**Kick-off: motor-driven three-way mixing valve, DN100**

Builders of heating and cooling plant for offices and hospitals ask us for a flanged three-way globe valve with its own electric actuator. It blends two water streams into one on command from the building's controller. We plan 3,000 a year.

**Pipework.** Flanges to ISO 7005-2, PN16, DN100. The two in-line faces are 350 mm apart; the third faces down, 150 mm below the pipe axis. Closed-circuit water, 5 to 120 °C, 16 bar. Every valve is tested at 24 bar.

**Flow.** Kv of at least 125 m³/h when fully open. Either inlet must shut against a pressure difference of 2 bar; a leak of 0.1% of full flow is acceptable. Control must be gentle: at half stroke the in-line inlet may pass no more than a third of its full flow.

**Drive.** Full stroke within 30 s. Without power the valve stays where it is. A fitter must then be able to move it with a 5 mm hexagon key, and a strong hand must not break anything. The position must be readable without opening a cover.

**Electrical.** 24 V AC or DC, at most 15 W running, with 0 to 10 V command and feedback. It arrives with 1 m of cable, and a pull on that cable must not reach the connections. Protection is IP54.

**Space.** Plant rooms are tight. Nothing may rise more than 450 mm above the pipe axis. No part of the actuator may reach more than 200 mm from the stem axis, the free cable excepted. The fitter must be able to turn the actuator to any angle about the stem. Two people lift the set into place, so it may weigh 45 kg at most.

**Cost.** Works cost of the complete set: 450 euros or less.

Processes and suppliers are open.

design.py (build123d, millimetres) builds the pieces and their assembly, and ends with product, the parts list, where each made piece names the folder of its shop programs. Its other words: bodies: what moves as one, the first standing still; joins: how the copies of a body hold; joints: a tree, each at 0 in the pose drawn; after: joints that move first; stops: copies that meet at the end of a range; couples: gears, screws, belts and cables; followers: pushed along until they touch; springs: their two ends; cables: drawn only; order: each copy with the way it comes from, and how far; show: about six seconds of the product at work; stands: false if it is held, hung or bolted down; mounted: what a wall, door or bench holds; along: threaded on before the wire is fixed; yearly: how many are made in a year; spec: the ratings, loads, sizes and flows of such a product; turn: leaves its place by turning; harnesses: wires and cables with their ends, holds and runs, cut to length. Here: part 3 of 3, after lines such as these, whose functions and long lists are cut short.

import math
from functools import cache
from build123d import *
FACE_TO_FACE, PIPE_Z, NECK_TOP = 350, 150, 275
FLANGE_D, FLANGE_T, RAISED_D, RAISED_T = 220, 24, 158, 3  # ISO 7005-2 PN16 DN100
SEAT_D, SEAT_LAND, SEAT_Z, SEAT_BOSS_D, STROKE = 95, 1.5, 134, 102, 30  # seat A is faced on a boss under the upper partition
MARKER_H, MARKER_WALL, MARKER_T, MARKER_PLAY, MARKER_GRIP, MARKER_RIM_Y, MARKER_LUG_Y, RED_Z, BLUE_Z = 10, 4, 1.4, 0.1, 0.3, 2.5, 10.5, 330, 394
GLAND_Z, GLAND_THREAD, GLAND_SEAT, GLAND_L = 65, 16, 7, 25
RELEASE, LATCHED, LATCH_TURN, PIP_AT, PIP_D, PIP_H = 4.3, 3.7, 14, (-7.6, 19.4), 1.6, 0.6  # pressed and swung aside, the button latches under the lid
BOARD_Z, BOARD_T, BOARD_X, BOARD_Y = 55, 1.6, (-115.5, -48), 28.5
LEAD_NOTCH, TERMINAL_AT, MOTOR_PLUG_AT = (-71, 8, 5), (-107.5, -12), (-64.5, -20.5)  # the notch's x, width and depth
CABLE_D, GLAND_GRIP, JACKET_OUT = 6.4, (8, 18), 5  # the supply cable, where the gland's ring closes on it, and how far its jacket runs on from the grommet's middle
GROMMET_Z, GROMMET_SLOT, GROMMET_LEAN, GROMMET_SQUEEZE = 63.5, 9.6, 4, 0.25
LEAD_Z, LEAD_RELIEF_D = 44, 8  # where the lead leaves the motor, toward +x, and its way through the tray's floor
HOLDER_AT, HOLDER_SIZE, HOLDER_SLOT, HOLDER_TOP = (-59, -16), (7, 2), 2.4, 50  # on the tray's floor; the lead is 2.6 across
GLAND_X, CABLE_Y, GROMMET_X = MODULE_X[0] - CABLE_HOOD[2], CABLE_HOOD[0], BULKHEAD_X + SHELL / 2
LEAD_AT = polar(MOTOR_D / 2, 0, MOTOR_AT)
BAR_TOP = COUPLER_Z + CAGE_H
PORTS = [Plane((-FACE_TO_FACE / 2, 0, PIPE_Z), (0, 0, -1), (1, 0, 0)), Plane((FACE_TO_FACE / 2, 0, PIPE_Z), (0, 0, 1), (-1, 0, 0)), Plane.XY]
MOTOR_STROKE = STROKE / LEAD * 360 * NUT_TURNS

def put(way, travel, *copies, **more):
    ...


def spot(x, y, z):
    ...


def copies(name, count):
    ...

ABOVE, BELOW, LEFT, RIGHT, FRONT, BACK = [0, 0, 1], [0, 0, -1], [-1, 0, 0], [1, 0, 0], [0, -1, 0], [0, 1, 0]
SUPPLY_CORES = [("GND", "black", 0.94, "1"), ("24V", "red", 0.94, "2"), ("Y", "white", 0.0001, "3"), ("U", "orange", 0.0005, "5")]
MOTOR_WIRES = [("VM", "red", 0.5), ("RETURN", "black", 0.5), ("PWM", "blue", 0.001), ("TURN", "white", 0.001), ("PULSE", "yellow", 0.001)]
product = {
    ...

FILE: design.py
    "harnesses": [
        # pressed into the tray's holder, it rises through the board's notch, behind the guard, and is plugged from above
        {"name": "Motor lead", "after": "@tray",
         "ends": {"motor": {"on": "Motor-1", "by": "lead", "at": spot(*LEAD_AT, LEAD_Z), "out": RIGHT, "row": BACK, "pitch": 1},
                  "plug": {"board": "Board-1", "ref": "J2", "after": "@board"}},
         "holds": {"holder": {"by": "Module tray-1", "at": spot(*HOLDER_AT, LEAD_Z), "along": FRONT}},
         "runs": [["motor", 11, "holder", 46, spot(LEAD_NOTCH[0], LEAD_NOTCH[2] / 2 - BOARD_Y, BOARD_Z), "plug"]],
         "wires": [[net, f"motor.{pin}", f"plug.{pin}", f"AWG26 {colour}", amps] for pin, (net, colour, amps) in enumerate(MOTOR_WIRES, 1)]},
        # threaded and given its ferrules on the bench, and screwed to the board before the lid goes on; the gland takes the pull, the grommet seals on the jacket
        # it goes on for 1 m outside, to free ends for the installer, but is drawn only as far as the gland's nose
        {"name": "Supply cable", "after": "Grommet-1",
         "ends": {"field": {"by": "open", "at": spot(GLAND_X - GLAND_L, CABLE_Y, GLAND_Z), "out": RIGHT},
                  "jacket": {"by": "strip", "at": spot(GROMMET_X + JACKET_OUT, CABLE_Y, GROMMET_Z), "along": RIGHT},
                  "terminal": {"board": "Board-1", "ref": "J1", "out": BACK, "fitted_in_place": True, "after": "@cable entry"}},
         "holds": {"gland": {"by": "Cable gland-1", "at": spot(GLAND_X - sum(GLAND_GRIP) / 2, CABLE_Y, GLAND_Z), "along": RIGHT},
                   "grommet": {"by": "Grommet-1", "at": spot(GROMMET_X, CABLE_Y, GROMMET_Z), "along": RIGHT}},
         "runs": [["field", 12, "gland", 42.3, "grommet", JACKET_OUT, "jacket", 26, "terminal"]],
         "cables": [{"kind": "4x0.75 PVC cable, with 1 m more outside the gland", "d": CABLE_D, "from": "field", "to": "jacket",
                     "cores": [[net, number, number, colour, amps] for net, colour, amps, number in SUPPLY_CORES]}],
         "wires": [[net, f"jacket.{number}", f"terminal.{pin}", f"0.75 mm2 {colour}", amps] for pin, (net, colour, amps, number) in enumerate(SUPPLY_CORES, 1)]},
    ],
    "order": [
        {"put": ["Body-1"]},
        {"group": "trim", "steps": [{"put": ["Stem-1"]}, put(BELOW, 30, "Plug nut-1"), put(BELOW, 30, "Plug-1")]},
        put(BELOW, 340, "@trim"), put(BELOW, 100, "Seat ring-1"),
        {"group": "insert", "steps": [{"put": ["Neck insert-1"]}, put(BELOW, 25, "Neck seal-1"), put(ABOVE, 18, "Stem seal-1"), put(ABOVE, 12, "Stem seal-2"),
                                      put(ABOVE, 10, "Wiper-1")]},
        put(ABOVE, 90, "@insert"),
        {"group": "actuator", "steps": [
            {"put": ["Gear base-1"]},
            {"group": "nut", "steps": [{"put": ["Drive nut-1"]}, put(BELOW, 15, "Bearing inner ring-1", "Bearing outer ring-1"),
                                       put(ABOVE, 30, "Bearing inner ring-2", "Bearing outer ring-2")]},
            put(BELOW, 35, "Shim-1"), put(BELOW, 45, "@nut"), put(BELOW, 10, "Bearing cap-1"), put(BELOW, 30, *copies("Cap screw", 4)), put(ABOVE, 30, "Output wheel-1"),
            put(ABOVE, 30, "Cluster gear-1"), put(ABOVE, 40, "Axle-1"), put(ABOVE, 30, "Cluster gear-2"), put(ABOVE, 40, "Axle-2"),
            {"group": "hand drive", "steps": [{"put": ["Hand shaft-1"]}, put(BELOW, 20, "Tolerance ring-1"), put(BELOW, 20, "Pinion-1"), put(ABOVE, 12, "Shaft seal-1")]},
            put(ABOVE, 35, "@hand drive"), put(BELOW, 75, "Spindle-1"), {"put": ["Cross pin-2"], "path": [[20, 0, 0], [0, 0, 30]]}, put(ABOVE, 40, "Spring-1"),
            {"group": "top", "steps": [
                {"put": ["Gear cover-1"]}, put(BELOW, 10, "Cover gasket-1"), put(ABOVE, 35, *copies("Well sleeve", 2)),
                {"group": "motor", "steps": [{"put": ["Motor-1", "Motor shaft-1"]}, put(BELOW, 12, "Motor pinion-1")]},
                put(ABOVE, 80, "@motor"), put(BELOW, 25, *copies("Motor screw", 2)),
                {"group": "tray", "steps": [{"put": ["Module tray-1"]}, put(BELOW, 10, "Deck gasket-1"), put(ABOVE, 10, "Module gasket-1")]},
                put(ABOVE, 70, "@tray"),
                {"group": "board", "steps": [{"put": ["Board-1"]}, put(ABOVE, 10, "Direction switch-1", "Direction knob-1"), put(ABOVE, 10, "Shaft seal-2")]},
                put(ABOVE, 50, "@board"), put(ABOVE, 30, "Pin seal-1"),
                {"group": "cable entry", "steps": [{"put": ["Cable hood-1"]}, put(LEFT, 12, "Cable gland-1"), put(RIGHT, 40, "Grommet-1")]},
                put(ABOVE, 60, "@cable entry"), put(ABOVE, 60, "Service hood-1"),
                put(ABOVE, 50, "Module lid-1"), put(BELOW, 50, *copies("Module screw", 4)),
                {"group": "release", "steps": [{"put": ["Release pin-1"]}, put(LEFT, 10, "E-clip-1"), put(ABOVE, 60, "Release gear-1"), put(LEFT, 25, "E-clip-2")]},
                {"group": "button", "steps": [{"put": ["Button-1"]}, put(BELOW, 10, "Magnet-1")]},
                put(BELOW, 55, "@release"), put(ABOVE, 20, "@button")]},
            put(ABOVE, 110, "@top"), put(ABOVE, 60, *copies("Well washer", 2)), put(ABOVE, 60, *copies("Well screw", 2)), put(BELOW, 40, *copies("Cover screw", 2)),
            put(BELOW, 20, *copies("Tie rod", 2)), put(BELOW, 185, *copies("Column", 2)), put(BELOW, 140, "Blue marker-1"),
            put(BELOW, 85, "Bellows-1"), put(BELOW, 85, "Coupler-1"), put(RIGHT, 30, "Cross pin-1"), put(BELOW, 75, "Red marker-1"),
            put(BELOW, 20, "Foot plate-1"), put(BELOW, 12, *copies("Tie nut", 2))]},
        put(ABOVE, 70, "@actuator"), put(LEFT, 30, "Jaw-1"), put(RIGHT, 30, "Jaw-2"), put(LEFT, 20, "Strap-1"),
        put(LEFT, 10, *copies("Clamp washer", 2)), put(LEFT, 60, *copies("Clamp screw", 2)), put(RIGHT, 15, *copies("Clamp nut", 2)), put(LEFT, 40, "Stem clip-1"),
    ],
    "show": [
        {"move": {"blue": BAR_TOP - BLUE_Z}, "seconds": 0.5},
        {"move": {"motor": -MOTOR_STROKE, "blue": BAR_TOP + STROKE - BLUE_Z}, "seconds": 2.2, "steady": True},
        {"move": {"motor": 0}, "seconds": 2.2, "steady": True},
        *[{"move": {"button.slide": -down, "button.turn": turn}, "seconds": 0.25}
          for down, turn in ((RELEASE, 0), (RELEASE, LATCH_TURN), (LATCHED, LATCH_TURN), (RELEASE, LATCH_TURN), (RELEASE, 0), (0, 0))],
    ],
    "stands": False,
    "mounted": ["Body-1"],
    "spec": {
        "size": [FACE_TO_FACE, FLANGE_D, None], "grams": 34000, "volts": 24, "watts": 11, "ip": 54,
        "mates": [["Body-1", "PN16 flange 100", list(port.origin), list(-port.z_dir)] for port in PORTS],
        "work": [{"drive": "motor", "by": "motor", "out": "stem", "travel": STROKE, "newtons": 2500, "rated": 42}],
        "loads": [{"in": "Body-1", "bar": 16}, {"joint": "stem", "newtons": 2500}],
        "flows": [{"of": "water", "bar": 16, "in": [-165, 0, PIPE_Z], "out": [165, 0, PIPE_Z], "open": {"motor": 0}, "shut": {"motor": -MOTOR_STROKE}},
                  {"of": "water", "bar": 16, "in": [0, 0, 10], "out": [165, 0, PIPE_Z], "open": {"motor": -MOTOR_STROKE}, "shut": {"motor": 0}}],
    },
}
